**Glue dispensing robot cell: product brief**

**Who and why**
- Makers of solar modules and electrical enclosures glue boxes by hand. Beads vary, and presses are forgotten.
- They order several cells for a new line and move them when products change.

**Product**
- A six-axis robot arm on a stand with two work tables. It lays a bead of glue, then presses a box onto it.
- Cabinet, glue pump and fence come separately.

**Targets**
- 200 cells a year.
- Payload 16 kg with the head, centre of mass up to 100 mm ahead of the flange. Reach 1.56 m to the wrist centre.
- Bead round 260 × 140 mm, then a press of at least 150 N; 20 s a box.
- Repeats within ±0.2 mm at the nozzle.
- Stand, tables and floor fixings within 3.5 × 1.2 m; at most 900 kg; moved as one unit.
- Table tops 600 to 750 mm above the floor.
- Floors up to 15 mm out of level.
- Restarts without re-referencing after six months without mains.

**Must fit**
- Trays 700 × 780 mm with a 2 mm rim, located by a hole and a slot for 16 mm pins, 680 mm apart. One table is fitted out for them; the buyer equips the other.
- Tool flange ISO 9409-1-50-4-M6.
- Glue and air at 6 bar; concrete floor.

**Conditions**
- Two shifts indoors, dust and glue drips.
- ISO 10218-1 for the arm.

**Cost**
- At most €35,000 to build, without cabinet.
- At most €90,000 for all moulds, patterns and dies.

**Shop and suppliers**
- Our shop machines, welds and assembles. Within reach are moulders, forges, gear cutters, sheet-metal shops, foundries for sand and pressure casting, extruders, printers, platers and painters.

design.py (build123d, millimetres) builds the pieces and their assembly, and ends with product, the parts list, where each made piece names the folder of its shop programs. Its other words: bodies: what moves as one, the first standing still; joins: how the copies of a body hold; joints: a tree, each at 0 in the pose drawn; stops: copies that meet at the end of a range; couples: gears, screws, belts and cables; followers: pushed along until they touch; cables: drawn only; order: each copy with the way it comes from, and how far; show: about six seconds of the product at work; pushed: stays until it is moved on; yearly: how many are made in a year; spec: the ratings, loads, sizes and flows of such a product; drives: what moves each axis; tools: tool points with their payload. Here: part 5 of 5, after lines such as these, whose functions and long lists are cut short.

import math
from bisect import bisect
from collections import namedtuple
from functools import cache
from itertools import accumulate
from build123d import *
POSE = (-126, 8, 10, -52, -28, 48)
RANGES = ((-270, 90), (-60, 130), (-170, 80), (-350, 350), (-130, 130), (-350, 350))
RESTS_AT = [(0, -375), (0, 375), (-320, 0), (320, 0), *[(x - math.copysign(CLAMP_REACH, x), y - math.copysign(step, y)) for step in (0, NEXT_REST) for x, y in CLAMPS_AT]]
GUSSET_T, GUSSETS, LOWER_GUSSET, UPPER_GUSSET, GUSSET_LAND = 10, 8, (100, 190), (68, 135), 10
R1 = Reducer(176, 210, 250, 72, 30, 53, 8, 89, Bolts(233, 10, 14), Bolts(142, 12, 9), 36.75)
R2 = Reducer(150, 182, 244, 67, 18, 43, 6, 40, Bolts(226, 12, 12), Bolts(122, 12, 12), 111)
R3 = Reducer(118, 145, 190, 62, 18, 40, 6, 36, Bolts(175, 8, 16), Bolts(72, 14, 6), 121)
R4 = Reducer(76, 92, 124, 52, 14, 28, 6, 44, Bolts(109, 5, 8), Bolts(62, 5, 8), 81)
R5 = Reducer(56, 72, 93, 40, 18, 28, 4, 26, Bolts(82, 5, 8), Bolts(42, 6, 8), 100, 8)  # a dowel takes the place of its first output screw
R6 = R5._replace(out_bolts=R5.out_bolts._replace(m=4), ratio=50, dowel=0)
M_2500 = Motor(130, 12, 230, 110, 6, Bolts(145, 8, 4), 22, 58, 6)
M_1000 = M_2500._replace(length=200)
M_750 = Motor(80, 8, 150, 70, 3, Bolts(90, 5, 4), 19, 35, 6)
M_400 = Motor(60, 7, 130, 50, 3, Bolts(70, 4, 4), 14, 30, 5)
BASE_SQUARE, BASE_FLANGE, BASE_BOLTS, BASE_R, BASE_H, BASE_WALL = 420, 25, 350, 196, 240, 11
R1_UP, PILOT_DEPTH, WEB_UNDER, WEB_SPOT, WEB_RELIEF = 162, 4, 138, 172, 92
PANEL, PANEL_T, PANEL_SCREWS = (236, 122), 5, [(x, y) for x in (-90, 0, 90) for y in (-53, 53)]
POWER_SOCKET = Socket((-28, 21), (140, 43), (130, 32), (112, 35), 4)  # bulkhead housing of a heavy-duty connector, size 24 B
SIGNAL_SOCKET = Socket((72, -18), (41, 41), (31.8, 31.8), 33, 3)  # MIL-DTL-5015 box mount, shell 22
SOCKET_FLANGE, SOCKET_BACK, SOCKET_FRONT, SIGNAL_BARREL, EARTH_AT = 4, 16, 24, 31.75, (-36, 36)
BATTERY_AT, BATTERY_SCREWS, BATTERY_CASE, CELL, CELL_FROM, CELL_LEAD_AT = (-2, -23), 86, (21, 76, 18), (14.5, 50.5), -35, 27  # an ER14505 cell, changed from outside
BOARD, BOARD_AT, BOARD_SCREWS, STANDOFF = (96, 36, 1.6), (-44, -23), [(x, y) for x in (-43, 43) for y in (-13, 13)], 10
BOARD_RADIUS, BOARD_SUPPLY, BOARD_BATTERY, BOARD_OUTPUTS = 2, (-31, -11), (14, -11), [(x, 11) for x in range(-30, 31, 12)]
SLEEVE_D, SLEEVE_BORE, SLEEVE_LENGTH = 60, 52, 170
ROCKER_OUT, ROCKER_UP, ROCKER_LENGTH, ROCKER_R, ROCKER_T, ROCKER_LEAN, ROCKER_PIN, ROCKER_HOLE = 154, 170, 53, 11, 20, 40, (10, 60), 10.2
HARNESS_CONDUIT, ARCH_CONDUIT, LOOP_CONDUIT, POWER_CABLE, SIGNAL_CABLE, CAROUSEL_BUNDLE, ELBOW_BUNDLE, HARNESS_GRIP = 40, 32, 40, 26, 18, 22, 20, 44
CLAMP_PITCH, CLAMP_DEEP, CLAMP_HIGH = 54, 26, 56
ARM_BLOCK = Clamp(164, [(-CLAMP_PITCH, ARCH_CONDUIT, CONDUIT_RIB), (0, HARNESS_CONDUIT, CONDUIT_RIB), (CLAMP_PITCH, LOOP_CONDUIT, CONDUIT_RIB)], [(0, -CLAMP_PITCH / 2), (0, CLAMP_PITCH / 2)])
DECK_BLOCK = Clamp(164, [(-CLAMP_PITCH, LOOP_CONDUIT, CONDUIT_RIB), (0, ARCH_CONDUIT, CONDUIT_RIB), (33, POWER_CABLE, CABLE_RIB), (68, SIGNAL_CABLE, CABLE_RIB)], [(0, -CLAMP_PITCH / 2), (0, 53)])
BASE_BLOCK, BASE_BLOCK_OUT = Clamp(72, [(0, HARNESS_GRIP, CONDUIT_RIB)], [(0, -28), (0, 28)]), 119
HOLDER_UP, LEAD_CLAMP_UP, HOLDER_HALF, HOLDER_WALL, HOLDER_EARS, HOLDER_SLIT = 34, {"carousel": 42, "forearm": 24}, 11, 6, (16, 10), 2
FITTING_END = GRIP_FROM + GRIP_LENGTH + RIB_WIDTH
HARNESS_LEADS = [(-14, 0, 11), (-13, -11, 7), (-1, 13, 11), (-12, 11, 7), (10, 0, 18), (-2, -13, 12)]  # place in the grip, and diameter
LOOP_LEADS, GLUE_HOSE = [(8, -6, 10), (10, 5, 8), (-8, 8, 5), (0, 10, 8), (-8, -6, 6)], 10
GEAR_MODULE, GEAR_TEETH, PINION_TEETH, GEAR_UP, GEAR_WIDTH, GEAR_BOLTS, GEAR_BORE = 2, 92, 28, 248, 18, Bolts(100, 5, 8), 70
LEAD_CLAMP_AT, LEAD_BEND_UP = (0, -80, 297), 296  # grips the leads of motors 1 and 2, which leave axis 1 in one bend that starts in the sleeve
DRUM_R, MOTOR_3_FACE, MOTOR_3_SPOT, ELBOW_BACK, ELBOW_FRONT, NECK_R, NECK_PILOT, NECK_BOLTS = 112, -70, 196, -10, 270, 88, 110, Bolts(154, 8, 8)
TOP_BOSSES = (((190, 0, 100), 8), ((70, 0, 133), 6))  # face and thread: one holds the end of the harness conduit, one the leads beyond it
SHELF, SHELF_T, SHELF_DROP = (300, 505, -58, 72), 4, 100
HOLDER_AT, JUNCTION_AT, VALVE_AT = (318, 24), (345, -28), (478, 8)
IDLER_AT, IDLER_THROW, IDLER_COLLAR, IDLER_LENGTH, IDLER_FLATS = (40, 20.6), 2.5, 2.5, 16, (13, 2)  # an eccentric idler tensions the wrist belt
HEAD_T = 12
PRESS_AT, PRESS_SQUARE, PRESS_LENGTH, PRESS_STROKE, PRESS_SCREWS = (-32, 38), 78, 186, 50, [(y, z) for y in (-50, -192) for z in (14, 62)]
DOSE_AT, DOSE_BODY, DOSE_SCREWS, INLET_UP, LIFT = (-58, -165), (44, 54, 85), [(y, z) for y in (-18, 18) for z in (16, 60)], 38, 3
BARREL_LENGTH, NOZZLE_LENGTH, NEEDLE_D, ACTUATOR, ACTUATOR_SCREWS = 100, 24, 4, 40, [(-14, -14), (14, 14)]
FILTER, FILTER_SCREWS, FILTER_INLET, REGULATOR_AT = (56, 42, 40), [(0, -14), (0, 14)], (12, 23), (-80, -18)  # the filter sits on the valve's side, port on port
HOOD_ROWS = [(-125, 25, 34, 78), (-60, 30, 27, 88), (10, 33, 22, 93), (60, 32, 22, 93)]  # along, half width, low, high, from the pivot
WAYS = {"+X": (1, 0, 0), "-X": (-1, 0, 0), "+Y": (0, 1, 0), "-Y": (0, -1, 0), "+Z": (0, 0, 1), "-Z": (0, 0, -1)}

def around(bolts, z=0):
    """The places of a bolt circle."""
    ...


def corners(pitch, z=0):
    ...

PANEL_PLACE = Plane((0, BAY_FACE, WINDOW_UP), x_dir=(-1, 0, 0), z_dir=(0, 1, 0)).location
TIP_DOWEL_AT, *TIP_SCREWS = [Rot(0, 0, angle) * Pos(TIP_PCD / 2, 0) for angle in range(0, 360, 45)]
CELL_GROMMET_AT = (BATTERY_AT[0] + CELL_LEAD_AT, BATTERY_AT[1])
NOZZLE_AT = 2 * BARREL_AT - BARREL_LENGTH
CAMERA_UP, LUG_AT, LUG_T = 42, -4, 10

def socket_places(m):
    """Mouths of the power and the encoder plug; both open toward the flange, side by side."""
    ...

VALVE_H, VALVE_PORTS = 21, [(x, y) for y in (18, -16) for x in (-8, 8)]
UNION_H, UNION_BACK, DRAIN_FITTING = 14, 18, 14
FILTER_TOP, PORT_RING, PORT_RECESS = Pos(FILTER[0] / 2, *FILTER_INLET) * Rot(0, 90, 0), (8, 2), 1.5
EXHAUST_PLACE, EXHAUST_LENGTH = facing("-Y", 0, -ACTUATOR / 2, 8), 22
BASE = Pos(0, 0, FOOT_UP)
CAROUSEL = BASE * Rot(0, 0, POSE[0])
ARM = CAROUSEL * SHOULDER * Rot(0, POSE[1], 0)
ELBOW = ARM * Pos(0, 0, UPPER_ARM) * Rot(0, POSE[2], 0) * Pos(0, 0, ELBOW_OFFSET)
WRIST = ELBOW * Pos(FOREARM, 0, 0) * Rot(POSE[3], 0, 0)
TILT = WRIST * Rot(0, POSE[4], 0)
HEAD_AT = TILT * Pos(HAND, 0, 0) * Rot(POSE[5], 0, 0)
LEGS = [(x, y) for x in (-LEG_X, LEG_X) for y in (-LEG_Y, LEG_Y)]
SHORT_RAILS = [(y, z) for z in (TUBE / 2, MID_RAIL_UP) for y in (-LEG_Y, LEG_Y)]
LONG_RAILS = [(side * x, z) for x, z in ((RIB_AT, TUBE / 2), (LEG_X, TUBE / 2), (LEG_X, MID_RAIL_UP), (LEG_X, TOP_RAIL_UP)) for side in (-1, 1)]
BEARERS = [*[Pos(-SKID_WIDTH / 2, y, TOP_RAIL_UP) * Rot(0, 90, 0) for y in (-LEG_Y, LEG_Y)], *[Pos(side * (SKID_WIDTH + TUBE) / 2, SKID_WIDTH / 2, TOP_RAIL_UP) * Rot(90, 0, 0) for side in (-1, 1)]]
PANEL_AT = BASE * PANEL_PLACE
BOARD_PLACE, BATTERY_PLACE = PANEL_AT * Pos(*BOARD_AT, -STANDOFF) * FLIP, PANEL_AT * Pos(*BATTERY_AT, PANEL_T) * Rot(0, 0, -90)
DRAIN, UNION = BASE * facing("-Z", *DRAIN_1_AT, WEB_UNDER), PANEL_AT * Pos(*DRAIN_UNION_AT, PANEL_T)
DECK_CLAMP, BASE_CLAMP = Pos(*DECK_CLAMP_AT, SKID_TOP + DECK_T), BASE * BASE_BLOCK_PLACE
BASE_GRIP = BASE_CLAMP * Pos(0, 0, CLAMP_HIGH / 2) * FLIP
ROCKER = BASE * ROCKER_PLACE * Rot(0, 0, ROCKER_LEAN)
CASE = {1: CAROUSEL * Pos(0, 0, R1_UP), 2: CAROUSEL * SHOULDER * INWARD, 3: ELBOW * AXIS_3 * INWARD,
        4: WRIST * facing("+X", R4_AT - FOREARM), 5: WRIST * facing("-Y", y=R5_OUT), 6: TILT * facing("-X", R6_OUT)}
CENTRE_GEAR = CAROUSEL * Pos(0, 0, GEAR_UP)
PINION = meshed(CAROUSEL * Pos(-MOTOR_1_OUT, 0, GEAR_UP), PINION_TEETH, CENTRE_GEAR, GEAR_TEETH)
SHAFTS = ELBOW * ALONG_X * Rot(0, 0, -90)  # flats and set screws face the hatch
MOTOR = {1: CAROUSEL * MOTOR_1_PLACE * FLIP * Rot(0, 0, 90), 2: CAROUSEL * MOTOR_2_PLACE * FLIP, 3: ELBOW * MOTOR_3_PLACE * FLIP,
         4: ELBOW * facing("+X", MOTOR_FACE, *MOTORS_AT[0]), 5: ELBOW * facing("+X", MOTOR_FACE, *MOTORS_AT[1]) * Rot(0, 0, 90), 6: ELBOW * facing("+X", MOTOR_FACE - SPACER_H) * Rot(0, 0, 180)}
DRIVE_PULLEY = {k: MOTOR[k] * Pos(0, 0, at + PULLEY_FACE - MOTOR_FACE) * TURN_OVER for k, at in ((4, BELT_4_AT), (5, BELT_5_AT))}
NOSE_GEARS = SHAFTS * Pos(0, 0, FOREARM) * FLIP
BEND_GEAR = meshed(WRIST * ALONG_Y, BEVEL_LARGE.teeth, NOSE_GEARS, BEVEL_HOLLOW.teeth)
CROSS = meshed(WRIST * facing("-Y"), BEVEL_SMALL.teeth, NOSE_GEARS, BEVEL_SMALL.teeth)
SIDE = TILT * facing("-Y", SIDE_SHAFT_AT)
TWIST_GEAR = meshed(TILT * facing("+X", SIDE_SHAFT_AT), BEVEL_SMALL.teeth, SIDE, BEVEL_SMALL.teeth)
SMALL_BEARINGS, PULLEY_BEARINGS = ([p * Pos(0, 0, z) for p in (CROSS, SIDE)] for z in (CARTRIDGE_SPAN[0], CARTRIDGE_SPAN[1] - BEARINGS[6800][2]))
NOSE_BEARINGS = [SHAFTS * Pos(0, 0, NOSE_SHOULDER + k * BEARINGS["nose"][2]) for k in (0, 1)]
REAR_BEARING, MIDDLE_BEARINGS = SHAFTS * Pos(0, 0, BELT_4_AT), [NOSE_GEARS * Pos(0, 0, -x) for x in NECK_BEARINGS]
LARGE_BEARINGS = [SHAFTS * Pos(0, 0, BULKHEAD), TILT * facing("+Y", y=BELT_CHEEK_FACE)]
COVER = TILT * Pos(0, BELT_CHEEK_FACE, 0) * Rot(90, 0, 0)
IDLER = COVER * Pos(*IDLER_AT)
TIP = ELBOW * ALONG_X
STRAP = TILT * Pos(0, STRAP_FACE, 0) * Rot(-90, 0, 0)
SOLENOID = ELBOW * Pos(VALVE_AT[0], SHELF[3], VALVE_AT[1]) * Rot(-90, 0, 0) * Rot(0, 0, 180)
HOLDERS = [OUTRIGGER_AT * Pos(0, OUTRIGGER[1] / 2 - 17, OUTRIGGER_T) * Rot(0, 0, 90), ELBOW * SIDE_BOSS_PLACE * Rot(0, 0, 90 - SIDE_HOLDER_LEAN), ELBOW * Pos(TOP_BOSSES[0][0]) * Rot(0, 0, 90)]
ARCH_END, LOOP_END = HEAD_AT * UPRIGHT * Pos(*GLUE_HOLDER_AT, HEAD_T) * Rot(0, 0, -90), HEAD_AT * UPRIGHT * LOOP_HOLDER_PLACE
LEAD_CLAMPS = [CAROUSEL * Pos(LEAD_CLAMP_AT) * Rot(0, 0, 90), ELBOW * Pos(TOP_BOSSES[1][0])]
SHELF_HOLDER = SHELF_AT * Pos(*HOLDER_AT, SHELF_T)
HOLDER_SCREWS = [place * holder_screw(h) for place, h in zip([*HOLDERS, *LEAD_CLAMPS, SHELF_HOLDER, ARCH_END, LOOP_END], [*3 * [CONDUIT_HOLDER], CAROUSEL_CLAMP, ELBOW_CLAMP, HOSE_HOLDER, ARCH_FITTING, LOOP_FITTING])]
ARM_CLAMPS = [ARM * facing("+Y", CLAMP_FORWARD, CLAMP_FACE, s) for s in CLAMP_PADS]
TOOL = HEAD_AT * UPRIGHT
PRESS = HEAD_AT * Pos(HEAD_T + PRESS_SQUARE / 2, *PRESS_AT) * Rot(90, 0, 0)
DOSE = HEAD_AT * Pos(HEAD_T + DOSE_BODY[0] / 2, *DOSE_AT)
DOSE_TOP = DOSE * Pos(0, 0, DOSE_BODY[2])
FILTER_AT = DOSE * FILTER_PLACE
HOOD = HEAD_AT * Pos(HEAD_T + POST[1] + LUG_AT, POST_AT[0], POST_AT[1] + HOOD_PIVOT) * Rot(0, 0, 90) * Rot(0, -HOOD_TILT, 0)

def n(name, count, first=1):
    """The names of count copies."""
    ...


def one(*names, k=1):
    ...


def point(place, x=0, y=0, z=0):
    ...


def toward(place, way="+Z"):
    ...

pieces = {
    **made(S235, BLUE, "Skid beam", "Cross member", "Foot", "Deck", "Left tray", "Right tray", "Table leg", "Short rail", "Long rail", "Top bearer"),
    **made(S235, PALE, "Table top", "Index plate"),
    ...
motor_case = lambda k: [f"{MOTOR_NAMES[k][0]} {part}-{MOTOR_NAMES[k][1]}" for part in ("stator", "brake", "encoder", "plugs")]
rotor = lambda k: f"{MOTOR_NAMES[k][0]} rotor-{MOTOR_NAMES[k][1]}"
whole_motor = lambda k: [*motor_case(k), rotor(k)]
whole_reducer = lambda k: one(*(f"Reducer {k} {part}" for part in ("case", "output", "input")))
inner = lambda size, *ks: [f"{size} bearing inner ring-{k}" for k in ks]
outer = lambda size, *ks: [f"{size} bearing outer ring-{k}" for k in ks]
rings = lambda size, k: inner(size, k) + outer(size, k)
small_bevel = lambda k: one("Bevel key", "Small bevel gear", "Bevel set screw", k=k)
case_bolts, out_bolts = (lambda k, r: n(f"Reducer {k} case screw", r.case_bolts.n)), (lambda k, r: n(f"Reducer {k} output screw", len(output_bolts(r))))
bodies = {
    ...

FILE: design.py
    "forearm": [*one("Elbow housing", "Reducer 3 case", "Motor plate", "Motor spacer", "Belt hatch", "Forearm", "Valve shelf", "Hose holder", "Hose holder nut", "Junction box", "Solenoid valve", "Reducer 4 output"),
                *one("Motor 4 nut plate", "Motor 5 nut plate", "Spacer plug", "Side hatch", "Forearm dowel", "Tip flange", "Tip dowel"), *n("Forearm washer", 8), *n("Tip washer", 7), *n("Tip screw", 7), *n("Reducer 4 washer", 8),
                *motor_case(3), *motor_case(4), *motor_case(5), *motor_case(6), *outer("Large", 1), "Motor O-ring-3", "Grease plug-2", *n("Conduit holder", 2, 2), "Elbow lead clamp-1", *n("Belt", 2),
                *case_bolts(3, R3), *[s for k in (3, 4, 5, 6) for s in n(f"Motor {k} screw", 4)], *n("Motor plate screw", 5), *n("Motor plate dowel", 2), *n("Hatch screw", 8), *n("Holder screw", 2, 2), *n("Holder screw", 2, 5),
                *n("Forearm screw", 8), *n("Shelf screw", 4), *n("Junction box screw", 2), *n("Solenoid valve screw", 2), *n("Reducer 4 output screw", 8)],
    "rotor 3": [rotor(3), "Reducer 3 input-1", "Input screw-2"],
    "rotor 4": [rotor(4), *one("Motor 4 pulley", "Drive set screw")],
    "rotor 5": [rotor(5), "Motor 5 pulley-1", "Drive set screw-2"],
    "outer shaft": [*one("Outer shaft", "Outer pulley", "Reducer 4 input"), *n("Drive set screw", 2, 4), *n("Tube key", 2), *inner("Large", 1), *outer("Rear", 1)],
    "middle shaft": [*one("Middle shaft", "Middle pulley", "Hollow bevel gear", "Hollow gear key", "Wrist set screw", "Large shim", "Inner shaft seal", "Gear circlip", "Bore circlip"), *one("Drive set screw", "Tube key", k=3),
                     *inner("Rear", 1), *inner("Middle", 1, 2), *outer("Steady", 1, 2), *outer("Nose", 1, 2)],
    "inner shaft": [rotor(6), *one("Inner shaft", "Coupling", "Shaft circlip", "Nose shim"), *small_bevel(1), *n("Coupling screw", 2), *inner("Steady", 1, 2), *inner("Nose", 1, 2)],

    "wrist": [*one("Wrist housing", "Reducer 4 case", "Reducer 5 case", "Nose cap", "Bearing cartridge", "Cartridge O-ring", "Neck seal", "Cross shaft seal", "Oil plug"), *n("Reducer 4 case screw", 8), *n("Reducer 5 case screw", 8),
              *n("Bearing cartridge screw", 4), *outer("Middle", 1, 2), *outer("Small", 1), *outer("Pulley", 1), *inner("Large", 2)],
    "bend input": [*one("Reducer 5 input", "Large bevel gear"), "Bevel key-5", "Wrist set screw-2"],
    "cross shaft": [*one("Cross shaft", "Wrist pulley", "Pulley key", "Belt guide"), *small_bevel(2), "Wrist set screw-3", *n("Small shim", 2), *inner("Small", 1), *inner("Pulley", 1)],
    "tilt": [*one("Tilt body", "Belt cover", "Drive strap", "Wrist belt", "Reducer 5 output", "Reducer 5 dowel", "Reducer 6 case", "Side cartridge"), *one("Cartridge O-ring", "Cross shaft seal", "Oil plug", k=2),
             *n("Side cartridge screw", 4), *n("Belt cover screw", 6), *n("Strap screw", 4), *n("Strap dowel", 2),
             *out_bolts(5, R5), *n("Reducer 6 case screw", 8), *outer("Large", 2), *outer("Small", 2), *outer("Pulley", 2), *one("Idler bush", "Idler circlip", "Idler screw"), *inner("Idler", 1)],
    "idler": outer("Idler", 1),
    "side shaft": [*one("Cross shaft", "Wrist pulley", "Pulley key", "Belt guide", k=2), *small_bevel(3), "Wrist set screw-4", *n("Small shim", 2, 3), *inner("Small", 2), *inner("Pulley", 2)],
    "twist input": ["Reducer 6 input-1", *small_bevel(4)],
    "head": [*one("Tool flange", "Reducer 6 output", "Centring disc", "Flange dowel", "Tool plate", "Press cylinder", "Valve body", "Barrel", "Nozzle", "Needle seal", "Needle cylinder", "Glue inlet",
                  "Glue filter", "Air regulator", "Camera post", "Camera hood", "Hood washer", "Hood screw", "Camera", "Camera grommet", "Seal gland", "Barrel sealing ring", "Nozzle sealing ring"),
             *one("Filter O-ring", "Quick exhaust valve", "Arch holder", "Hose grip", "Loop holder", "Lead grip"), *n("Holder screw", 2, 7), *n("Reducer 6 output screw", 8), *n("Tool plate screw", 4), *n("Press cylinder screw", 4),
             *n("Valve body screw", 4), *n("Needle cylinder screw", 2), *n("Filter screw", 2), *n("Regulator screw", 2), *n("Post screw", 2), *n("Camera screw", 2)],
    "needle": one("Needle", "Needle piston"),
    "presser": one("Press piston", "Press rod", "Press pad"),
}


TRAYS = one("Left tray", "Right tray")


def table_tubes(t):
    return [n(name, len(places), t * len(places) + 1) for name, places in (("Table leg", LEGS), ("Short rail", SHORT_RAILS), ("Long rail", LONG_RAILS), ("Top bearer", BEARERS))]


def table_welds(t):
    leg, short, long_, bearer = table_tubes(t)
    return [*[(short[k], leg[k % 2 + side]) for k in range(4) for side in (0, 2)], *[(long_[k], short[y]) for k in (0, 1) for y in (0, 1)],
            *[(long_[k], leg[k % 2 * 2 + y]) for k in range(2, 6) for y in (0, 1)], *[(a, b) for a in long_[6:] + bearer[2:] for b in bearer[:2]],
            *[(leg[k], bearer[k % 2]) for k in range(4)], *[(f"Table top-{t + 1}", b) for b in bearer], *[(TRAYS[t], rib) for rib in long_[:2]]]


# MIG fillet welds
welds = [*[(a, b) for a in n("Cross member", 6) + one("Deck") + TRAYS for b in n("Skid beam", 2)], *[(f"Foot-{k + 1}", f"Skid beam-{k // 4 + 1}") for k in range(8)], *table_welds(0), *table_welds(1),
         *[("Column-1", p) for p in one("Plinth plate", "Head plate") + n("Lower gusset", GUSSETS) + n("Upper gusset", GUSSETS)],
         *[(g, "Plinth plate-1") for g in n("Lower gusset", GUSSETS)], *[(g, "Head plate-1") for g in n("Upper gusset", GUSSETS)]]
pressed = [("Cable sleeve-1", "Base-1"), ("Sleeve seal-1", "Carousel-1"), ("Nose cap-1", "Wrist housing-1"), ("Needle seal-1", "Valve body-1"),
           ("Rocker pin-1", "Base-1"), ("Reducer 5 dowel-1", "Reducer 5 output-1"), ("Flange dowel-1", "Tool plate-1"), *zip(n("Tube cap", 8), 2 * [b for t in (0, 1) for b in table_tubes(t)[3][2:]]),
           *[(d, "Elbow housing-1") for d in n("Motor plate dowel", 2)], *[(d, "Tilt body-1") for d in n("Strap dowel", 2)],
           *[(d, "Deck-1") for d in n("Plinth dowel", 2)], *[(d, "Head plate-1") for d in n("Base dowel", 2)], ("Forearm dowel-1", "Elbow housing-1"), ("Tip dowel-1", "Tip flange-1"),
           (*inner("Gear", 1), "Centre gear-1"), *zip(rings("Large", 2), one("Bearing cartridge", "Tilt body")), (*inner("Idler", 1), "Idler bush-1"),
           *[(copy, "Wrist housing-1") for copy in outer("Middle", 1, 2) + one("Neck seal")], *[(g, "Cable sleeve-1") for g in n("Sleeve grommet", 2)],
           *[(copy, housing) for k, housing in enumerate(one("Bearing cartridge", "Side cartridge"), 1) for copy in outer("Small", k) + outer("Pulley", k) + one("Cross shaft seal", k=k)],
           (*outer("Rear", 1), "Outer pulley-1"), ("Inner shaft seal-1", "Middle shaft-1"), ("Spacer plug-1", "Motor spacer-1"), ("Hose grip-1", "Arch holder-1"), ("Lead grip-1", "Loop holder-1")]
# The drive shafts slide into their bearings and keyed bevel gears; a retaining compound, which lets go under a puller, fills the play so that nothing frets.
# Each long shaft is located at the wrist only: the bulkhead's bearing and the steadies float, and the coupling gives.
# Both rings of the rear bearing turn under the belt's pull, and so both are held; its C3 play takes the 0.07 mm by which the warm wrist outgrows the shafts.
retained = [(*inner("Large", 1), "Outer shaft-1"),
            *[(copy, "Middle shaft-1") for copy in inner("Rear", 1) + inner("Middle", 1, 2) + outer("Steady", 1, 2) + outer("Nose", 1, 2) + one("Hollow bevel gear")],
            *[(ring, "Inner shaft-1") for ring in inner("Nose", 1, 2)], *[(ring, f"Cross shaft-{k}") for k in (1, 2) for ring in inner("Small", k) + inner("Pulley", k)],
            *zip(n("Small bevel gear", 4), ["Inner shaft-1", *n("Cross shaft", 2), "Reducer 6 input-1"]), ("Large bevel gear-1", "Reducer 5 input-1")]
clipped = [("Camera grommet-1", "Camera hood-1"), ("Panel grommet-1", "Connector panel-1"), ("Gear circlip-1", "Middle shaft-1"), ("Bore circlip-1", "Middle shaft-1"), ("Shaft circlip-1", "Inner shaft-1"),
           ("Idler circlip-1", "Idler bush-1")]
clamped = [("Coupling-1", "Inner shaft-1"), ("Coupling-1", rotor(6)), ("Harness clamp-2", "Harness grip-1")]


def hinge(name, on, moves, place, way="+Z", axis=None):
    limits = {"range": [v - POSE[axis] for v in RANGES[axis]]} if axis is not None else {}
    return {"name": name, "type": "hinge", "on": on, "moves": moves, "at": point(place), "axis": toward(place, way), **limits}


ROCKER_RANGE = [-2 * ROCKER_LEAN, 0]
joints = [
    hinge("axis 1", "frame", "carousel", CASE[1] * Pos(0, 0, 35), "+Z", 0), hinge("axis 2", "carousel", "upper arm", CASE[2] * Pos(0, 0, 25), "-Z", 1),
    hinge("axis 3", "upper arm", "forearm", CASE[3] * Pos(0, 0, 25), "-Z", 2), hinge("axis 4", "forearm", "wrist", CASE[4] * Pos(0, 0, 20), "+Z", 3),
    hinge("axis 5", "wrist", "tilt", TILT, "+Y", 4), hinge("axis 6", "tilt", "head", CASE[6] * Pos(0, 0, 20), "-Z", 5),
    hinge("centre gear", "carousel", "centre gear", CENTRE_GEAR), hinge("rotor 1", "carousel", "rotor 1", MOTOR[1], "-Z"),
    hinge("rotor 2", "carousel", "rotor 2", MOTOR[2]), hinge("rotor 3", "forearm", "rotor 3", MOTOR[3]),
    hinge("outer shaft", "forearm", "outer shaft", LARGE_BEARINGS[0]), hinge("rotor 4", "forearm", "rotor 4", MOTOR[4]),
    hinge("bend input", "wrist", "bend input", CASE[5] * Pos(0, 0, 25), "-Z"), hinge("middle shaft", "wrist", "middle shaft", MIDDLE_BEARINGS[0], "-Z"), hinge("rotor 5", "forearm", "rotor 5", MOTOR[5]),
    hinge("twist input", "tilt", "twist input", CASE[6] * Pos(0, 0, 25), "-Z"), hinge("side shaft", "tilt", "side shaft", SMALL_BEARINGS[1]),
    hinge("cross shaft", "wrist", "cross shaft", SMALL_BEARINGS[0]), hinge("inner shaft", "wrist", "inner shaft", NOSE_BEARINGS[1]), hinge("idler", "tilt", "idler", IDLER * Pos(0, 0, IDLER_COLLAR)),
    {**hinge("stop rocker", "frame", "stop rocker", ROCKER), "range": ROCKER_RANGE},
    {"name": "needle", "type": "slide", "on": "head", "moves": "needle", "at": point(DOSE_TOP), "axis": toward(DOSE), "range": [0, LIFT]},
    {"name": "press", "type": "slide", "on": "head", "moves": "presser", "at": point(PRESS, z=PRESS_LENGTH), "axis": toward(PRESS), "range": [0, PRESS_STROKE]},
]


def geared(follows, drive, ratio, *between):
    return {"follows": follows, "drive": drive, "ratio": ratio, "between": list(between)}


def reduced(follows, k, ratio, moving="output"):
    return {**geared(follows, f"axis {k}", ratio, f"Reducer {k} input-1", f"Reducer {k} {moving}-1"), "unit": True}


# Axis 4 also turns the middle and inner shafts against their motors, and axis 5 the side shaft; the controller makes up for it, and the ratios leave it out
couples = [
    reduced("centre gear", 1, R1.ratio), geared("rotor 1", "centre gear", -GEAR_TEETH / PINION_TEETH, "Motor pinion-1", "Centre gear-1"),
    reduced("rotor 2", 2, R2.ratio), reduced("rotor 3", 3, -R3.ratio),
    reduced("outer shaft", 4, R4.ratio, "case"), {"follows": "rotor 4", "drive": "outer shaft", "between": one("Motor 4 pulley", "Outer pulley"), "belt": "Belt-1"},
    reduced("bend input", 5, -R5.ratio), geared("middle shaft", "bend input", 1, "Hollow bevel gear-1", "Large bevel gear-1"),
    {"follows": "rotor 5", "drive": "middle shaft", "between": one("Motor 5 pulley", "Middle pulley"), "belt": "Belt-2"},
    reduced("twist input", 6, -R6.ratio), geared("side shaft", "twist input", -1, "Small bevel gear-3", "Small bevel gear-4"),
    {"follows": "cross shaft", "drive": "side shaft", "between": n("Wrist pulley", 2), "belt": "Wrist belt-1"},
    {"follows": "idler", "drive": "side shaft", "between": ["Idler bearing outer ring-1", "Wrist pulley-2"], "belt": "Wrist belt-1", "crossed": True},
    geared("inner shaft", "cross shaft", 1, "Small bevel gear-1", "Small bevel gear-2"),
]

# Each rating is the lesser of the reducer's and of motor torque x ratio x efficiency (0.8 cycloidal, 0.7 strain wave).
# Motor 6 turns with axis 5 as well as with axis 4
drives = [{"joint": f"axis {k}", "by": [motor_case(k)[0], rotor(k)], "rated": rated, "peak": peak, "speed": speed, "brake": True, **({"with": "axis 4"} if k > 4 else {})}
          for k, rated, peak, speed in ((1, 980, 2450, 149), (2, 1055, 2695, 150), (3, 412, 1029, 155), (4, 82, 178, 330), (5, 52, 107, 330), (6, 33, 73, 450))]
# The needle opens at 6 bar against a 60 N spring. The press stalls at 187 N, which asks 40 N m of axis 5.
drives += [{"joint": "needle", "by": one("Needle cylinder", "Needle piston"), "rated": 160, "peak": 160, "speed": 100},
           {"joint": "press", "by": one("Press cylinder", "Press piston"), "rated": 170, "peak": 187, "speed": 200}]

FRAMES = {"frame": Pos(), "carousel": CAROUSEL, "upper arm": ARM, "forearm": ELBOW, "head": HEAD_AT}


def via(body, *points, place=None):
    """Points of a cable's way, in a link's own coordinates; a fourth to sixth number is its direction there."""
    place = place or FRAMES[body]
    return [[body, point(place, *p[:3]), *([[round(v, 4) for v in ((place * Pos(*p[3:])).position - place.position).normalized()]] if p[3:] else [])] for p in points]


def cable(d, finish, *legs):
    way = [p for leg in legs for p in leg]
    for k, p in enumerate(way):
        if len(p) == 2:
            back, on = (Vector(way[j][1]) - Vector(way[i][1]) for i, j in ((max(k - 1, 0), k), (k, min(k + 1, len(way) - 1))))
            p.append([round(v, 4) for v in sum((v.normalized() for v in (back, on) if v.length), Vector()).normalized()])
    return {"d": d, "finish": finish, "through": way}


def plug(k, which):
    """The end of a lead in the power (0) or encoder (1) plug of a motor."""
    d, places = socket_places({1: M_2500, 2: M_2500, 3: M_1000, 4: M_750}.get(k, M_400))
    x, y, z = places[which]
    return via("carousel" if k < 3 else "forearm", (x, y, z + 2.1 * d, 0, 0, -1), place=MOTOR[k])


def board_plug(at, way=-1):
    return via("frame", (*at, BOARD[2], 0, 0, way), place=BOARD_PLACE)


def behind(socket, way):
    return via("frame", (*socket.at, PANEL_T - SOCKET_BACK, 0, 0, way), place=PANEL_AT)


def valve_port(k):
    return via("forearm", (*VALVE_PORTS[k], VALVE_H + 14, 0, 0, 1), place=SOLENOID)


def through_block(body, place, y, z=CLAMP_HIGH / 2):
    return via(body, *[(side * CLAMP_DEEP / 2, y, z, 1, 0, 0) for side in (-1, 1)], place=place)


def up_the_arm(lane):
    return [p for place in ARM_CLAMPS for p in through_block("upper arm", place, ARM_BLOCK.bores[lane][0])]


def on_the_deck(lane):
    return through_block("frame", DECK_CLAMP, DECK_BLOCK.bores[lane][0])


def in_the_bundle(left, up, *middle):
    """One lead of a bundle in the base, between the first and the last point of the bundle's middle line."""
    ways = [(Vector(c) - Vector(a)).normalized() for a, c in zip(middle, middle[2:])]
    return [p for at, way in zip(middle[1:], ways) for p in via("frame", (left, up, 0), place=BASE * Plane(at, x_dir=Vector(WAYS["+Z"]).cross(way), z_dir=way).location)]


GRIP_AT = (-BASE_BLOCK_OUT, 0, WEB_UNDER - CLAMP_HIGH / 2)
COIL = [(-106, -74, 101), (-47, -128, 80), (48, -132, 58), (121, -70, 48), (138, 24, 45), (108, 104, 45), (48, 118, 47), (6, 72, 54), (0, 18, 80)]


def through_axis_1(socket, k):
    """From a panel socket through the harness clamp, then round the inside of the base, clear of its wall and floor, and up the sleeve.
    Only the metre between this clamp and those on the carousel takes the twist of axis 1."""
    left, up, _ = HARNESS_LEADS[k]
    slack = (-46, 118, 74) if socket is POWER_SOCKET else (-92, 112, 80)
    return [*behind(socket, -1), *in_the_bundle(left, up, point(PANEL_PLACE, *socket.at), slack, GRIP_AT), *through_block("frame", BASE_GRIP, left, up),
            *in_the_bundle(left, up, GRIP_AT, *COIL, (0, 0, WEB_UNDER)), *via("frame", (left, up, WEB_UNDER - 10, 0, 0, 1), place=BASE),
            *via("carousel", (left, up, LEAD_BEND_UP if k < 4 else WEB_UNDER + SLEEVE_LENGTH + 4, 0, 0, 1), place=BASE)]


def through_clamp(body, place, y, z, way=1):
    """Through a lead clamp, so far from its middle."""
    return via(body, *[(way * x, y, LEAD_CLAMP_UP[body] + z, way, 0, 0) for x in (-HOLDER_HALF, HOLDER_HALF)], place=place)


def through_holder(body, place, way=1, end=HOLDER_HALF):
    return via(body, *[(way * x, 0, HOLDER_UP, way, 0, 0) for x in (-HOLDER_HALF, end)], place=place)


def out_of_fitting(place, y=0, z=0):
    """A lead from the end of its conduit, through the grip."""
    return via("head", *[(x, y, HOLDER_UP + z, 1, 0, 0) for x in (HOLDER_HALF, FITTING_END)], place=place)


# Supply, that of the motors all from the cabinet through the two panel sockets; its two-channel stop circuit cuts the drives and the 24 V of brakes, valve and press.
#   Power socket, 3 x 200 V from six fused servo drives. On its 70 A contacts: motors 1 and 2 (2.5 kW, 14 A, 42 A peak, 4 mm2). On 40 A: motor 3 (1 kW, 18 A peak, 1.5 mm2).
#     On 16 A: motor 4 (750 W, 12 A peak, 1 mm2), motors 5 and 6 (400 W, 8 A peak, 0.75 mm2), and the six brakes with three returns (24 V from each drive's brake output, 0.8 A at most).
#     Each power lead also carries earth. The socket's earth has a 4 mm2 wire to a screw of its own in the base.
#   Signal socket, 5 V 1 A and six serial pairs: one encoder lead a motor. The backup board gives each encoder its fused 5 V and, on a line of its own, 60 uA from the 3.6 V cell.
#   Arched conduit, from the cell: glue at 6 bar to the filter, air at 6 bar to the 5/2 valve, and 24 V 1 A to the junction box for its coil (a digital output).
#   Looped conduit: 24 V 3 A and a bus lead to the press, the camera's 24 V and data, the valve's exhaust, and its two lines to the needle's cylinder:
#     one opens it through the regulator and lets go at the quick exhaust valve, the other shuts it.
#   These two conduits climb outside axis 1. Each has a free loop of over 1.8 m from the deck clamp to the upper arm, where the ends of the range ask 1.65 m.
#   Every clamp grips its conduit by the corrugations, so each joint has its own slack: over axis 3 the looped conduit lies in a bow of 0.67 m, where the range asks 0.56 m.
#   Both end in fittings on the tool plate, whose grips hold the hose and each lead. They have slack for one turn each way: the controller keeps the sum of axes 4 and 6 within that.
#   The cell runs behind a fence
RUBBER, CORRUGATED, POWER, SIGNAL = "black rubber", "#5d6064 plastic", "#d9731f plastic", "#3d7a48 plastic"
AIR = "#3fa6c4 plastic"
HARNESS_END = (TOP_BOSSES[0][0][0], -16, TOP_BOSSES[0][0][2] + HOLDER_UP)
from_the_loop = lambda k, finish, *legs: cable(LOOP_LEADS[k][2], finish, out_of_fitting(LOOP_END, *LOOP_LEADS[k][:2]), *legs)
from_the_panel = lambda k, *legs: cable(HARNESS_LEADS[k][2], (POWER, SIGNAL)[k % 2], through_axis_1((POWER_SOCKET, SIGNAL_SOCKET)[k % 2], k), *legs)
from_the_harness = lambda x, z: via("forearm", (HARNESS_END[0] + x, HARNESS_END[1], HARNESS_END[2] + z, 0, -1, 0))
over_the_elbow = lambda y, z: via("forearm", (165, -48 + y, 142 + z), (120, -25 + y, 154 + z)) + through_clamp("forearm", LEAD_CLAMPS[1], y, z, -1)
off_the_sleeve = lambda y, z: through_clamp("carousel", LEAD_CLAMPS[0], y, z, -1)
cables = [
    from_the_panel(0, off_the_sleeve(5, -3), via("carousel", (-45, -125, 330)), plug(1, 0)),
    from_the_panel(1, off_the_sleeve(4, 6), via("carousel", (-50, -145, 345)), plug(1, 1)),
    from_the_panel(2, off_the_sleeve(-5, -3), via("carousel", (20, -130, 380), (40, -75, 520), (90, -40, 575), (140, -35, 560)), plug(2, 0)),
    from_the_panel(3, off_the_sleeve(-4, 6), via("carousel", (25, -120, 385), (60, -90, 520), (140, -75, 545)), plug(2, 1)),
    from_the_panel(4, via("carousel", (-25, 55, 372), (-70, 115, 360, -1, 2, -0.3))),
    from_the_panel(5, via("carousel", (-28, 45, 385), (-70, 115, 372, -1, 2, -0.3))),
    cable(HARNESS_CONDUIT, CORRUGATED, via("carousel", (-70, 115, 364, -1, 2, -0.3)), through_holder("carousel", HOLDERS[0]), via("carousel", (-60, 325, 270), (110, 300, 170), (265, 290, 190)),
          via("upper arm", (75, 300, 20)), up_the_arm(1), via("upper arm", (25, 290, 610), (80, 277, 700), (175, 200, 745)), via("forearm", (128, 118, 0), (140, 98, 100)),
          through_holder("forearm", HOLDERS[2], -1, -HARNESS_END[1])),
    *[cable(d, "#b9bbbe plastic", from_the_harness(7 * (k - 4.5), 9 * which - 4), way[which], plug(k, which)) for k, way in {
        3: (via("forearm", (180, -75, 115), (150, -115, 50), (70, -116, -55)), via("forearm", (178, -85, 122), (140, -130, 55), (60, -125, -45))),
        4: (over_the_elbow(1, -6) + via("forearm", (0, 11, 146)), over_the_elbow(-6, 1) + via("forearm", (0, -11, 150))),
        5: (via("forearm", (165, -70, 122), (100, -114, 100), (20, -132, 60)), via("forearm", (168, -78, 126), (95, -124, 70), (10, -130, 34))),
        6: (over_the_elbow(6, 1) + via("forearm", (-4, 55, 150), (-54, 64, 40), (-35, 35, -62)), over_the_elbow(0, 7) + via("forearm", (-9, 55, 162), (-66, 68, 40), (-52, 30, -68))),
    }.items() for which, d in enumerate((9, 7))],
    cable(3, RUBBER, via("frame", (0, CELL_FROM + CELL[1], CELL[0] / 2, 0, 1, 0), place=BATTERY_PLACE),
          via("frame", (*CELL_GROMMET_AT, PANEL_T, 0, 0, -1), (*CELL_GROMMET_AT, -20), (0, -15, -45), place=PANEL_AT), board_plug(BOARD_BATTERY)),
    cable(4, SIGNAL, behind(SIGNAL_SOCKET, -1), via("frame", (40, -14, -55), (-45, -12, -55), place=PANEL_AT), board_plug(BOARD_SUPPLY)),
    *[cable(3, SIGNAL, board_plug(at, 1), via("frame", (at[0] / 2 + 10, -30, -52 + at[0] / 4), place=PANEL_AT), behind(SIGNAL_SOCKET, 1)) for at in BOARD_OUTPUTS],
    cable(8, "#e4e4e4 plastic", via("frame", (0, 0, DRAIN_FITTING, 0, 0, 1), place=DRAIN), via("frame", (-14, 72, 100), (-62, 150, 100), place=BASE), via("frame", (0, 0, -UNION_BACK, 0, 0, 1), place=UNION)),
    cable(4, "#9bb52c plastic", behind(POWER_SOCKET, -1), via("frame", (-20, 120, 114), (EARTH_AT[0], EARTH_AT[1] + 6, WEB_UNDER - 2, 0, -1, 0.2), place=BASE)),
    cable(POWER_CABLE, RUBBER, via("frame", (*POWER_SOCKET.at, PANEL_T + SOCKET_FRONT, 0, 0, 1), place=PANEL_AT), via("frame", (35, 400, 525), (130, 365, 270), (250, 333, 210)), on_the_deck(2),
          via("frame", (520, 310, 171), (630, 255, 160), (670, 215, 40))),
    cable(SIGNAL_CABLE, RUBBER, via("frame", (*SIGNAL_SOCKET.at, PANEL_T + SOCKET_FRONT, 0, 0, 1), place=PANEL_AT), via("frame", (-60, 440, 505), (120, 420, 240), (255, 370, 206)), on_the_deck(3),
          via("frame", (520, 348, 169), (650, 290, 170), (690, 235, 40))),
    cable(ARCH_CONDUIT, RUBBER, via("frame", (-60, 560, 16), (60, 430, 168), (200, 315, 205)), on_the_deck(1),
          via("frame", (530, 225, 188), (610, 50, 150), (610, -140, 140), (545, -280, 173), (440, -335, 188), (356, -320, 234), (278, -310, 365), (240, -305, 575)), via("carousel", (88, 325, 230)), via("upper arm", (-32, 300, 60)),
          up_the_arm(0), via("upper arm", (-50, 296, 600), (-38, 280, 705), (50, 262, 775)), via("forearm", (117, 172, 8), (225, 105, 74)), through_holder("forearm", SHELF_HOLDER),
          via("forearm", (380, 100, 160), (385, 175, 245), (455, 174, 282), (590, 147, 270), (760, 131, 230)), via("head", (50, 20, 127), (52, -4, 25)), through_holder("head", ARCH_END)),
    cable(LOOP_CONDUIT, RUBBER, via("frame", (-120, 540, 20), (15, 385, 198), (190, 262, 225)), on_the_deck(0),
          via("frame", (505, 175, 200), (570, 30, 160), (570, -120, 145), (520, -235, 175), (440, -285, 197), (365, -270, 250), (295, -262, 385), (195, -280, 600)), via("carousel", (165, 345, 215), (295, 340, 305)), via("upper arm", (128, 300, 70)),
          up_the_arm(2), via("upper arm", (100, 301, 546), (158, 323, 571), (222, 341, 572), (278, 318, 597), (294, 264, 631)),
          via("forearm", (263, 211, -153), (208, 173, -155), (169, 137, -116), (170, 122, -52)), through_holder("forearm", HOLDERS[1]),
          via("forearm", (305, 126, 4), (360, 127, -58), (392, 132, -150), (445, 140, -236), (553, 150, -317), (694, 130, -326), (819, 115, -257), (872, 112, -149)), via("head", (18, 60, -80)), through_holder("head", LOOP_END)),
    from_the_loop(0, RUBBER, via("head", (24, 40, 94), (45, 0, 110), (60, -38, 104), (HEAD_T + 50, -50, 77, 0, 0, -1))),
    from_the_loop(1, RUBBER, via("head", (40, 40, 88), (70, -15, 92), (75, -100, 100), (65, -175, 100), (HEAD_T + 50, -195, 77, 0, 0, -1))),
    from_the_loop(2, RUBBER, via("head", (0, 66, 110), (14, 35, 135), (24, 12, 190)), via("head", (HOOD_ROWS[-1][0], 0, CAMERA_UP + 15, -1, 0, 0), (-48, 0, CAMERA_UP + 15, -1, 0, 0), place=HOOD)),
    cable(GLUE_HOSE, "#d8d4cc plastic", out_of_fitting(ARCH_END), via("head", (0, 0, 18, 0, 0, -1), place=FILTER_AT * FILTER_TOP)),
    from_the_loop(3, "#8f9296 plastic", via("head", (20, 60, 112), (75, 20, 125), (100, -20, 30), (80, -34, -14), (HEAD_T + 22, REGULATOR_AT[0] + 20, REGULATOR_AT[1], 0, -1, 0))),
    from_the_loop(4, RUBBER, via("head", (14, 50, 84), (66, 30, 70), (88, 0, -10), (90, -40, -46)), via("head", (ACTUATOR / 2, 0, 30, -1, 0, 0), place=DOSE_TOP)),
    cable(6, RUBBER, via("head", (HEAD_T + 22, REGULATOR_AT[0] - 20, REGULATOR_AT[1], 0, -1, 0), (HEAD_T + 22, -127, -45)), via("head", (0, 0, EXHAUST_LENGTH, 0, 0, -1), place=DOSE_TOP * EXHAUST_PLACE)),
    cable(8, AIR, valve_port(0), via("forearm", (470, 140, -25), (386, 148, -52), (345, 128, -92))),
    cable(8, AIR, valve_port(2), via("forearm", (465, 132, -50), (392, 132, -160))),
    cable(6, "#e4e4e4 plastic", valve_port(3), via("forearm", (435, 128, -42), (386, 134, -52), (345, 128, -5), (354, 90, 72), (400, 125, 40), (440, 150, -50), (503, 130, -131), (569, 115, -162), (729, 110, -167), (850, 110, -110), (872, 118, -70))),
    cable(8, AIR, valve_port(1), via("forearm", (475, 110, 75), (455, 45, 90), (400, 25, 96), (355, 45, 120))),
    cable(6, RUBBER, via("forearm", (305, 26, 108), (285, -10, 125), (JUNCTION_AT[0] - 28, JUNCTION_AT[1], 125, 1, 0, 0))),
    cable(5, RUBBER, via("forearm", (JUNCTION_AT[0] + 28, JUNCTION_AT[1], 110, 1, 0, 0), (450, 0, 100), (505, 75, 92), (515, 112, 20), (505, 118, -38), (VALVE_AT[0], SHELF[3] + 28, VALVE_AT[1] - 46, 0, -1, 0))),
]


def put(copies, place=Pos(), way="+Z", travel=60):
    return {"put": [copies] if isinstance(copies, str) else copies, "from": toward(place, way), "travel": travel}


def sideways(copies, frame, places, lift):
    """Screws that are brought in from the side, above their holes, and then driven."""
    moves = [[Pos(0, 0, lift), Pos(p.position.normalized() * 300)] for p in places]
    return [{"put": [copy], "path": [[round(v, 3) for v in (frame * m).position - frame.position] for m in way]} for copy, way in zip(copies, moves)]


def group(name, first, *steps):
    return {"group": name, "steps": [{"put": [first] if isinstance(first, str) else first}, *steps]}


def table_steps(t):
    leg, short, long_, bearer = table_tubes(t)
    return [group(f"table {t + 1}", leg[0], put(short[0::2], way="+X"), put(leg[2], way="+X"), put(long_[:6], way="+Y"), put(short[1], way="+Y"), put(leg[1::2], way="+Y"), put(short[3], way="+Y"),
                  put(bearer[:2]), put(long_[6:] + bearer[2:]), put(f"Table top-{t + 1}")), put(f"@table {t + 1}", travel=100)]


def jack_steps(k):
    return [group(f"jack {k}", f"Floor plate-{k}", put(f"Levelling stud-{k}"), *[put(nut, travel=90) for nut in n("Levelling nut", 2, 2 * k - 1)]), put(f"@jack {k}", way="-Z", travel=70)]


def holder_steps(copy, place, k, *grips):
    return [put(copy, place), *[put(grip, place, "+X", 30) for grip in grips], put(f"Holder screw-{k}", HOLDER_SCREWS[k - 1], travel=20)]


def bevel_steps(place, key, gear, screw):
    return [put(key, place, "+Y", 20), put(gear, place, "-Z"), put(screw, place, "+X", 20)]


def cartridge_steps(k, name, place):
    return [group(f"cartridge {k}", f"{name}-1", put(f"Cartridge O-ring-{k}", place, "-Z"), put(f"Cross shaft seal-{k}", place), put(rings("Small", k), place, "-Z"), put(rings("Pulley", k), place),
                  put(f"Cross shaft-{k}", place, travel=80), put(f"Small shim-{2 * k - 1}", place, "-Z"), *bevel_steps(place, *small_bevel(k + 1))), put(f"@cartridge {k}", place), put(n(f"{name} screw", 4), place)]


def rear_key(copy):
    """Is brought along its shaft from the back of the elbow, and pressed into its seat."""
    return {"put": [copy], "path": [[round(length * v, 3) for v in toward(SHAFTS, way)] for way, length in (("+Y", 5), ("-Z", 100))]}


SPIRAL_LEAD = -270  # the spiral gear turns as it comes into mesh
# The faces between reducers, castings and hub plates, and the screws through them, go together with liquid flange sealant.
# Both gear cases of the wrist are filled with oil, which also serves reducers 5 and 6.
order = [
    {"put": ["Skid beam-1"]}, put(n("Cross member", 6), way="+Y"), put("Skid beam-2", way="+Y"), put(n("Foot", 4), way="-Y", travel=120), put(n("Foot", 4, 5), way="+Y", travel=120),
    put(one("Deck") + TRAYS), *table_steps(0), *table_steps(1),
    put(n("Tube cap", 4), way="-Y"), put(n("Tube cap", 4, 5), way="+Y"), *[step for k in range(1, 9) for step in jack_steps(k)], put(n("Foot washer", 8)), put(n("Foot nut", 8)),
    put(n("Rest button", len(RESTS_AT) + 1) + n("Locating pin", 2)), *[put(one("Toggle clamp", "Toggle clamp grip", k=k)) for k in range(1, 5)], put(n("Toggle clamp screw", 16), travel=20),
    put("Deck clamp-1"), put("Deck clamp-2"), put(n("Deck clamp screw", 2), travel=70), put(n("Plinth dowel", 2), travel=40),
    group("pedestal", "Plinth plate-1", put("Column-1"), put(n("Lower gusset", GUSSETS)), put(n("Upper gusset", GUSSETS)), put("Head plate-1")), put("@pedestal"), put(n("Plinth bolt", 4)),
    put(n("Base dowel", 2), travel=40),

    group("first axis", "Carousel-1", put("Sleeve seal-1", way="-Z", travel=90),
          group("reducer 1", whole_reducer(1), put("Centre gear-1"), put(n("Centre gear screw", 8)), put(rings("Gear", 1))), put("@reducer 1", way="-Z", travel=90), put(case_bolts(1, R1), way="-Z"),
          group("base", "Base-1", put("Stop rocker-1", travel=100), put("Rocker pin-1", way="+Y", travel=120), put("Index plate-1", way="-Y"), put(n("Index plate screw", 2), way="-Y")),
          put("@base", way="-Z", travel=100), put(out_bolts(1, R1), way="-Z"), put("Drain fitting-1", way="-Z"), put("Cable sleeve-1", way="-Z", travel=320),
          put("Sleeve grommet-1"), put("Grease plug-3"), *holder_steps("Lead clamp-1", LEAD_CLAMPS[0], 4), put(["Sleeve grommet-2", "Earth lug-1"], way="-Z"), put("Earth screw-1", way="-Z"),
          *[put(copies, way="-Z", travel=150) for copies in ("Harness clamp-1", "Harness grip-1", "Harness clamp-2", n("Harness clamp screw", 2))]),
    put("@first axis"), *sideways(n("Base bolt", 4), BASE, corners(BASE_BOLTS), 50),
    group("panel", "Connector panel-1", put(one("Power socket", "Signal socket"), PANEL_AT), put(n("Power socket screw", 4) + n("Signal socket screw", 4), PANEL_AT),
          put(n("Board standoff", 4), BOARD_PLACE), put("Backup board-1", BOARD_PLACE), put(n("Board screw", 4), BOARD_PLACE),
          put("Panel grommet-1", BOARD_PLACE), put("Drain union-1", PANEL_AT), put("Grease plug-4", PANEL_AT)), put("@panel", PANEL_AT), put(n("Panel screw", 6), PANEL_AT),
    group("battery", "Battery case-1", put("Battery pack-1", BOARD_PLACE)), put("@battery", PANEL_AT), put(n("Battery screw", 2), PANEL_AT),
    group("motor 1", whole_motor(1), put("Motor O-ring-1", MOTOR[1], travel=70), put("Motor pinion-1", MOTOR[1]), put("Pinion set screw-1", PINION, "+X", 20)),
    put("@motor 1", travel=70), put(n("Main motor screw", 4), travel=30), put("Outrigger-1"), put(n("Outrigger screw", 2)), *holder_steps("Conduit holder-1", HOLDERS[0], 1),

    put(whole_reducer(2), ARM, "+Y", 120), put(case_bolts(2, R2), ARM, "+Y"), put("Grease plug-1", ARM, "-Y"),
    group("motor 2", whole_motor(2), put("Motor O-ring-2", MOTOR[2], travel=70)), put("@motor 2", ARM, "-Y", 120), put(n("Main motor screw", 4, 5), ARM, "-Y", 30), put("Input screw-1", ARM, "+Y", 100),
    group("upper arm", "Upper arm-1", put(n("Buffer", 2), ARM, "-Y")), put("@upper arm", ARM, "+Y"), put("Shoulder plate-1", ARM, "+Y", 150), put(out_bolts(2, R2), ARM, "+Y", 150),
    group("elbow", "Elbow housing-1", put(rings("Large", 1), ELBOW, "-X", 80), put(n("Motor plate dowel", 2), ELBOW, "-X"), put(whole_reducer(3), ARM, "+Y", 170), put(case_bolts(3, R3), ARM, "+Y"),
          put("Grease plug-2", ARM, "-Y"), group("motor 3", whole_motor(3), put("Motor O-ring-3", MOTOR[3], travel=70)), put("@motor 3", ARM, "-Y", 80), put(n("Motor 3 screw", 4), ARM, "-Y", 35),
          put("Input screw-2", ARM, "+Y", 160), put("Forearm dowel-1", ELBOW, "+X"),
          *holder_steps("Conduit holder-2", HOLDERS[1], 2), *holder_steps("Conduit holder-3", HOLDERS[2], 3), *holder_steps("Elbow lead clamp-1", LEAD_CLAMPS[1], 5)),

    put("@elbow", ARM, "-Y"), put("Elbow plate-1", ARM, "+Y", 150), put(out_bolts(3, R3), ARM, "+Y", 150),
    put(n("Grease plug", 2, 5), ARM, "+Y", 150), put(n("Hub cover", 2), ARM, "+Y"), put(n("Hub cover screw", 16), ARM, "+Y"),
    *[put(n("Conduit clamp", 4)[half::2], ARM, "+Y") for half in (0, 1)], put(n("Conduit clamp screw", 4), ARM, "+Y", 80),

    group("forearm and wrist", "Wrist housing-1", put(rings("Middle", 1), WRIST, "+X", 100), put(rings("Middle", 2), WRIST, "-X", 80), put("Neck seal-1", WRIST, "-X", 80), put("Oil plug-1", WRIST),
          put(whole_reducer(4), WRIST, "-X"), put(n("Reducer 4 case screw", 8), WRIST, "-X"),
          put("Tip flange-1", WRIST, "-X"), put(n("Reducer 4 washer", 8) + one("Tip dowel"), WRIST, "-X", 30), put(n("Reducer 4 output screw", 8), WRIST, "-X", 40),
          group("outer shaft", "Outer shaft-1", put("Tube key-2", SHAFTS, "+Y", 20)), put("@outer shaft", WRIST, "-X"), put("Drive set screw-5", SHAFTS, "+X", 60),
          put("Forearm-1", WRIST, "-X", 520), *sideways(n("Tip washer", 7), TIP, TIP_SCREWS, -2), *sideways(n("Tip screw", 7), TIP, TIP_SCREWS, -28),
          group("nested shafts", "Middle shaft-1", put(rings("Steady", 1), WRIST, "-X", 100), put(rings("Steady", 2), WRIST, "+X", 100), put(one("Inner shaft seal", "Gear circlip"), WRIST, "+X"),
                group("inner shaft", "Inner shaft-1", put("Shaft circlip-1", WRIST, "+X"), put(rings("Nose", 1), WRIST, "+X"), put(rings("Nose", 2), WRIST, "+X")), put("@inner shaft", WRIST, "+X", 730),
                put("Bore circlip-1", WRIST, "+X"), put("Nose shim-1", WRIST, "+X"), *bevel_steps(NOSE_GEARS, *small_bevel(1)),
                put("Hollow gear key-1", NOSE_GEARS, "+Y", 20), put("Hollow bevel gear-1", WRIST, "-X", 730), put("Wrist set screw-1", NOSE_GEARS, "+X", 20), put("Large shim-1", WRIST, "-X", 730)),
          put("@nested shafts", WRIST, "+X", 790), *cartridge_steps(1, "Bearing cartridge", CROSS),
          group("reducer 5", whole_reducer(5), put("Reducer 5 dowel-1", BEND_GEAR), *bevel_steps(BEND_GEAR, "Bevel key-5", "Large bevel gear-1", "Wrist set screw-2")),
          {**put("@reducer 5", BEND_GEAR), "lead": SPIRAL_LEAD, "at": point(BEND_GEAR)}, put(n("Reducer 5 case screw", 8), BEND_GEAR),
          put("Nose cap-1", WRIST, "+X"),  # after both meshes have been checked through the nose, and their shims chosen
          group("tilting body", "Tilt body-1", put(rings("Large", 2), CROSS), put(n("Strap dowel", 2), STRAP), put("Oil plug-2", TILT), *cartridge_steps(2, "Side cartridge", SIDE),
                group("reducer 6", whole_reducer(6), *bevel_steps(TWIST_GEAR, *small_bevel(4))), put("@reducer 6", TWIST_GEAR),
                put(n("Reducer 6 case screw", 8), TWIST_GEAR), put("Tool flange-1", TWIST_GEAR), put(n("Reducer 6 output screw", 8), TWIST_GEAR)),
          put("@tilting body", CROSS, travel=150), put("Drive strap-1", STRAP), put(out_bolts(5, R5), STRAP), put(n("Strap screw", 4), STRAP),
          put(["Small shim-2", "Small shim-4"], CROSS), put(n("Belt guide", 2), CROSS), put("Pulley key-1", CROSS, "+Y", 20), put("Pulley key-2", SIDE, "+Y", 20),
          group("wrist belt", "Wrist belt-1", put(n("Wrist pulley", 2), CROSS)), put("@wrist belt", CROSS),
          put("Wrist set screw-3", CROSS, "+X", 12), put("Wrist set screw-4", SIDE, "+X", 12),
          group("idler", "Idler bush-1", put(rings("Idler", 1), COVER), put("Idler circlip-1", COVER)), put("@idler", COVER), put("Idler screw-1", COVER),
          put("Belt cover-1", COVER), put(n("Belt cover screw", 6), COVER)),
    put("@forearm and wrist", ELBOW, "+X", 320), *sideways(n("Forearm washer", 8), TIP, around(NECK_BOLTS), 10), *sideways(n("Forearm screw", 8), TIP, around(NECK_BOLTS), 40),
    rear_key("Tube key-1"), group("outer pulley", "Outer pulley-1", put(rings("Rear", 1), ELBOW, "-X")), put("@outer pulley", ELBOW, "-X", 100), put("Drive set screw-4", SHAFTS, "+X", 80), put("Belt-1", ELBOW, "-X", 90),
    rear_key("Tube key-3"), put("Middle pulley-1", ELBOW, "-X", 80), put("Drive set screw-3", SHAFTS, "+X", 80), put("Belt-2", ELBOW, "-X"),
    group("motor plate", "Motor plate-1", put(one("Motor 4 nut plate", "Motor 5 nut plate"), ELBOW, "+X")), put("@motor plate", ELBOW, "-X", 70), put(n("Motor plate screw", 5), ELBOW, "-X", 30),
    # One motor at a time: its belt is led onto the pulley through the nearer hatch, and its tension is measured there.
    *[step for k in (4, 5) for step in (group(f"motor {k}", whole_motor(k), put(f"Motor {k} pulley-1", MOTOR[k]), put(f"Drive set screw-{k - 3}", DRIVE_PULLEY[k], "+X", 20)),
                                        put(f"@motor {k}", ELBOW, "-X", 70), put(n(f"Motor {k} screw", 4), ELBOW, "-X", 25))], put("Motor spacer-1", ELBOW, "-X"),
    group("motor 6", whole_motor(6), put("Coupling-1", MOTOR[6]), put("Coupling screw-1", SHAFTS, "+X", 30)), put("@motor 6", ELBOW, "-X"), put(n("Motor 6 screw", 4), ELBOW, "-X", 65),
    put("Coupling screw-2", SHAFTS, "+X", 60), put("Spacer plug-1", SHAFTS, "+X"),
    put("Belt hatch-1", ELBOW, "+Y", 20), put(n("Hatch screw", 4), ELBOW, "+Y", 20), put("Side hatch-1", ELBOW, "-Y", 20), put(n("Hatch screw", 4, 5), ELBOW, "-Y", 20),
    group("shelf", "Valve shelf-1", put("Junction box-1", ELBOW), put(n("Junction box screw", 2), ELBOW, travel=90), *holder_steps("Hose holder-1", SHELF_HOLDER, 6), put("Hose holder nut-1", ELBOW, "-Z"),
          put("Solenoid valve-1", SOLENOID), put(n("Solenoid valve screw", 2), SOLENOID)), put("@shelf", ELBOW, travel=120), put(n("Shelf screw", 4), ELBOW),

    put("Centring disc-1", TOOL),
    group("head", "Tool plate-1", put("Flange dowel-1", TOOL, "-Z"), *holder_steps("Arch holder-1", ARCH_END, 7, "Hose grip-1"), *holder_steps("Loop holder-1", LOOP_END, 8, "Lead grip-1"),
          put(one("Press cylinder", "Press piston"), TOOL), put(n("Press cylinder screw", 4), TOOL, "-Z"), put("Press rod-1", PRESS), put("Press pad-1", PRESS),
          group("dosing valve", "Valve body-1", put("Needle seal-1", DOSE), put("Seal gland-1", DOSE),
                group("filter", "Glue filter-1", put("Filter O-ring-1", FILTER_AT, "-Z"), put("Glue inlet-1", DOSE)), put("@filter", FILTER_AT), put(n("Filter screw", 2), FILTER_AT),
                group("needle", one("Needle cylinder", "Needle piston"), put("Needle-1", DOSE, "-Z"), put("Quick exhaust valve-1", DOSE, "-Y")), put("@needle", DOSE, travel=200), put(n("Needle cylinder screw", 2), DOSE),
                put("Barrel sealing ring-1", DOSE, "-Z", 120), put("Barrel-1", DOSE, "-Z", 130), put("Nozzle sealing ring-1", DOSE, "-Z"), put("Nozzle-1", DOSE, "-Z")),
          put("@dosing valve", TOOL), put(n("Valve body screw", 4), TOOL), put(one("Air regulator", "Camera post"), TOOL, travel=90),
          put(n("Regulator screw", 2) + n("Post screw", 2), TOOL, travel=70),
          group("camera", "Camera hood-1", put("Camera grommet-1", HOOD, "+X", 20), put("Camera-1", HOOD, "-X", 90), put(n("Camera screw", 2), HOOD, "-Z")), put("@camera", TOOL), put("Hood washer-1", TOOL), put("Hood screw-1", TOOL)),
    put("@head", TOOL), put(n("Tool plate screw", 4), TOOL),
]


def to(seconds, *angles):
    return {"move": {f"axis {k}": a for k, a in enumerate(angles, 1)}, "seconds": seconds}


show = [to(1.2, -47.6, 19.2, 29.4, 31.8, -39.9, -40.1), {"move": {"needle": LIFT}, "seconds": 0.1},
        to(0.6, -64, 19.7, 28.5, 14.5, -42.7, -33.8), to(0.4, -65.9, 11.9, 41.5, 13.7, -47.2, -36.6), to(0.6, -46.5, 11.4, 42.4, 33.7, -44.6, -42.3), to(0.4, -47.6, 19.2, 29.4, 31.8, -39.9, -40.1),
        {"move": {"needle": 0}, "seconds": 0.1}, to(0.3, -47.6, 6, 29, 29, -26, -33), to(0.8, -57.8, 2.7, 34.6, 18.2, -32, 60.5),
        {"move": {"press": PRESS_STROKE}, "seconds": 0.4}, {"move": {"press": 0}, "seconds": 0.3}, to(1.2, 0, 0, 0, 0, 0, 0)]

product = {
    "name": "Six-axis glue dispensing robot cell",
    "yearly": 200,
    "pieces": pieces,
    "bodies": bodies,
    "joins": [[a, b, kind] for kind, pairs in (("weld", welds), ("press", pressed), ("glue", retained), ("snap", clipped), ("clamp", clamped)) for a, b in pairs],
    "joints": joints,
    "stops": [{"joint": "stop rocker", "at": at, "between": one("Stop rocker", "Base")} for at in ROCKER_RANGE],
    "followers": [{"joint": "stop rocker", "between": one("Stop rocker", "Carousel"), "pushed": True}],
    "couples": couples,
    "drives": drives,
    "tools": [{"on": "Tool flange-1", "at": point(HEAD_AT), "payload_kg": 16}],
    "cables": cables,
    "order": order,
    "show": show,
    "spec": {"grams": 750000,
             "mates": [["Tool flange-1", "PCD 50"]],
             "flows": [{"of": "glue", "bar": 6, "in": point(FILTER_AT * FILTER_TOP, z=16), "out": point(DOSE, z=NOZZLE_AT + 2 - NOZZLE_LENGTH),
                        "open": {"needle": LIFT}, "shut": {"needle": 0}, "bore": 1.5}]},
}
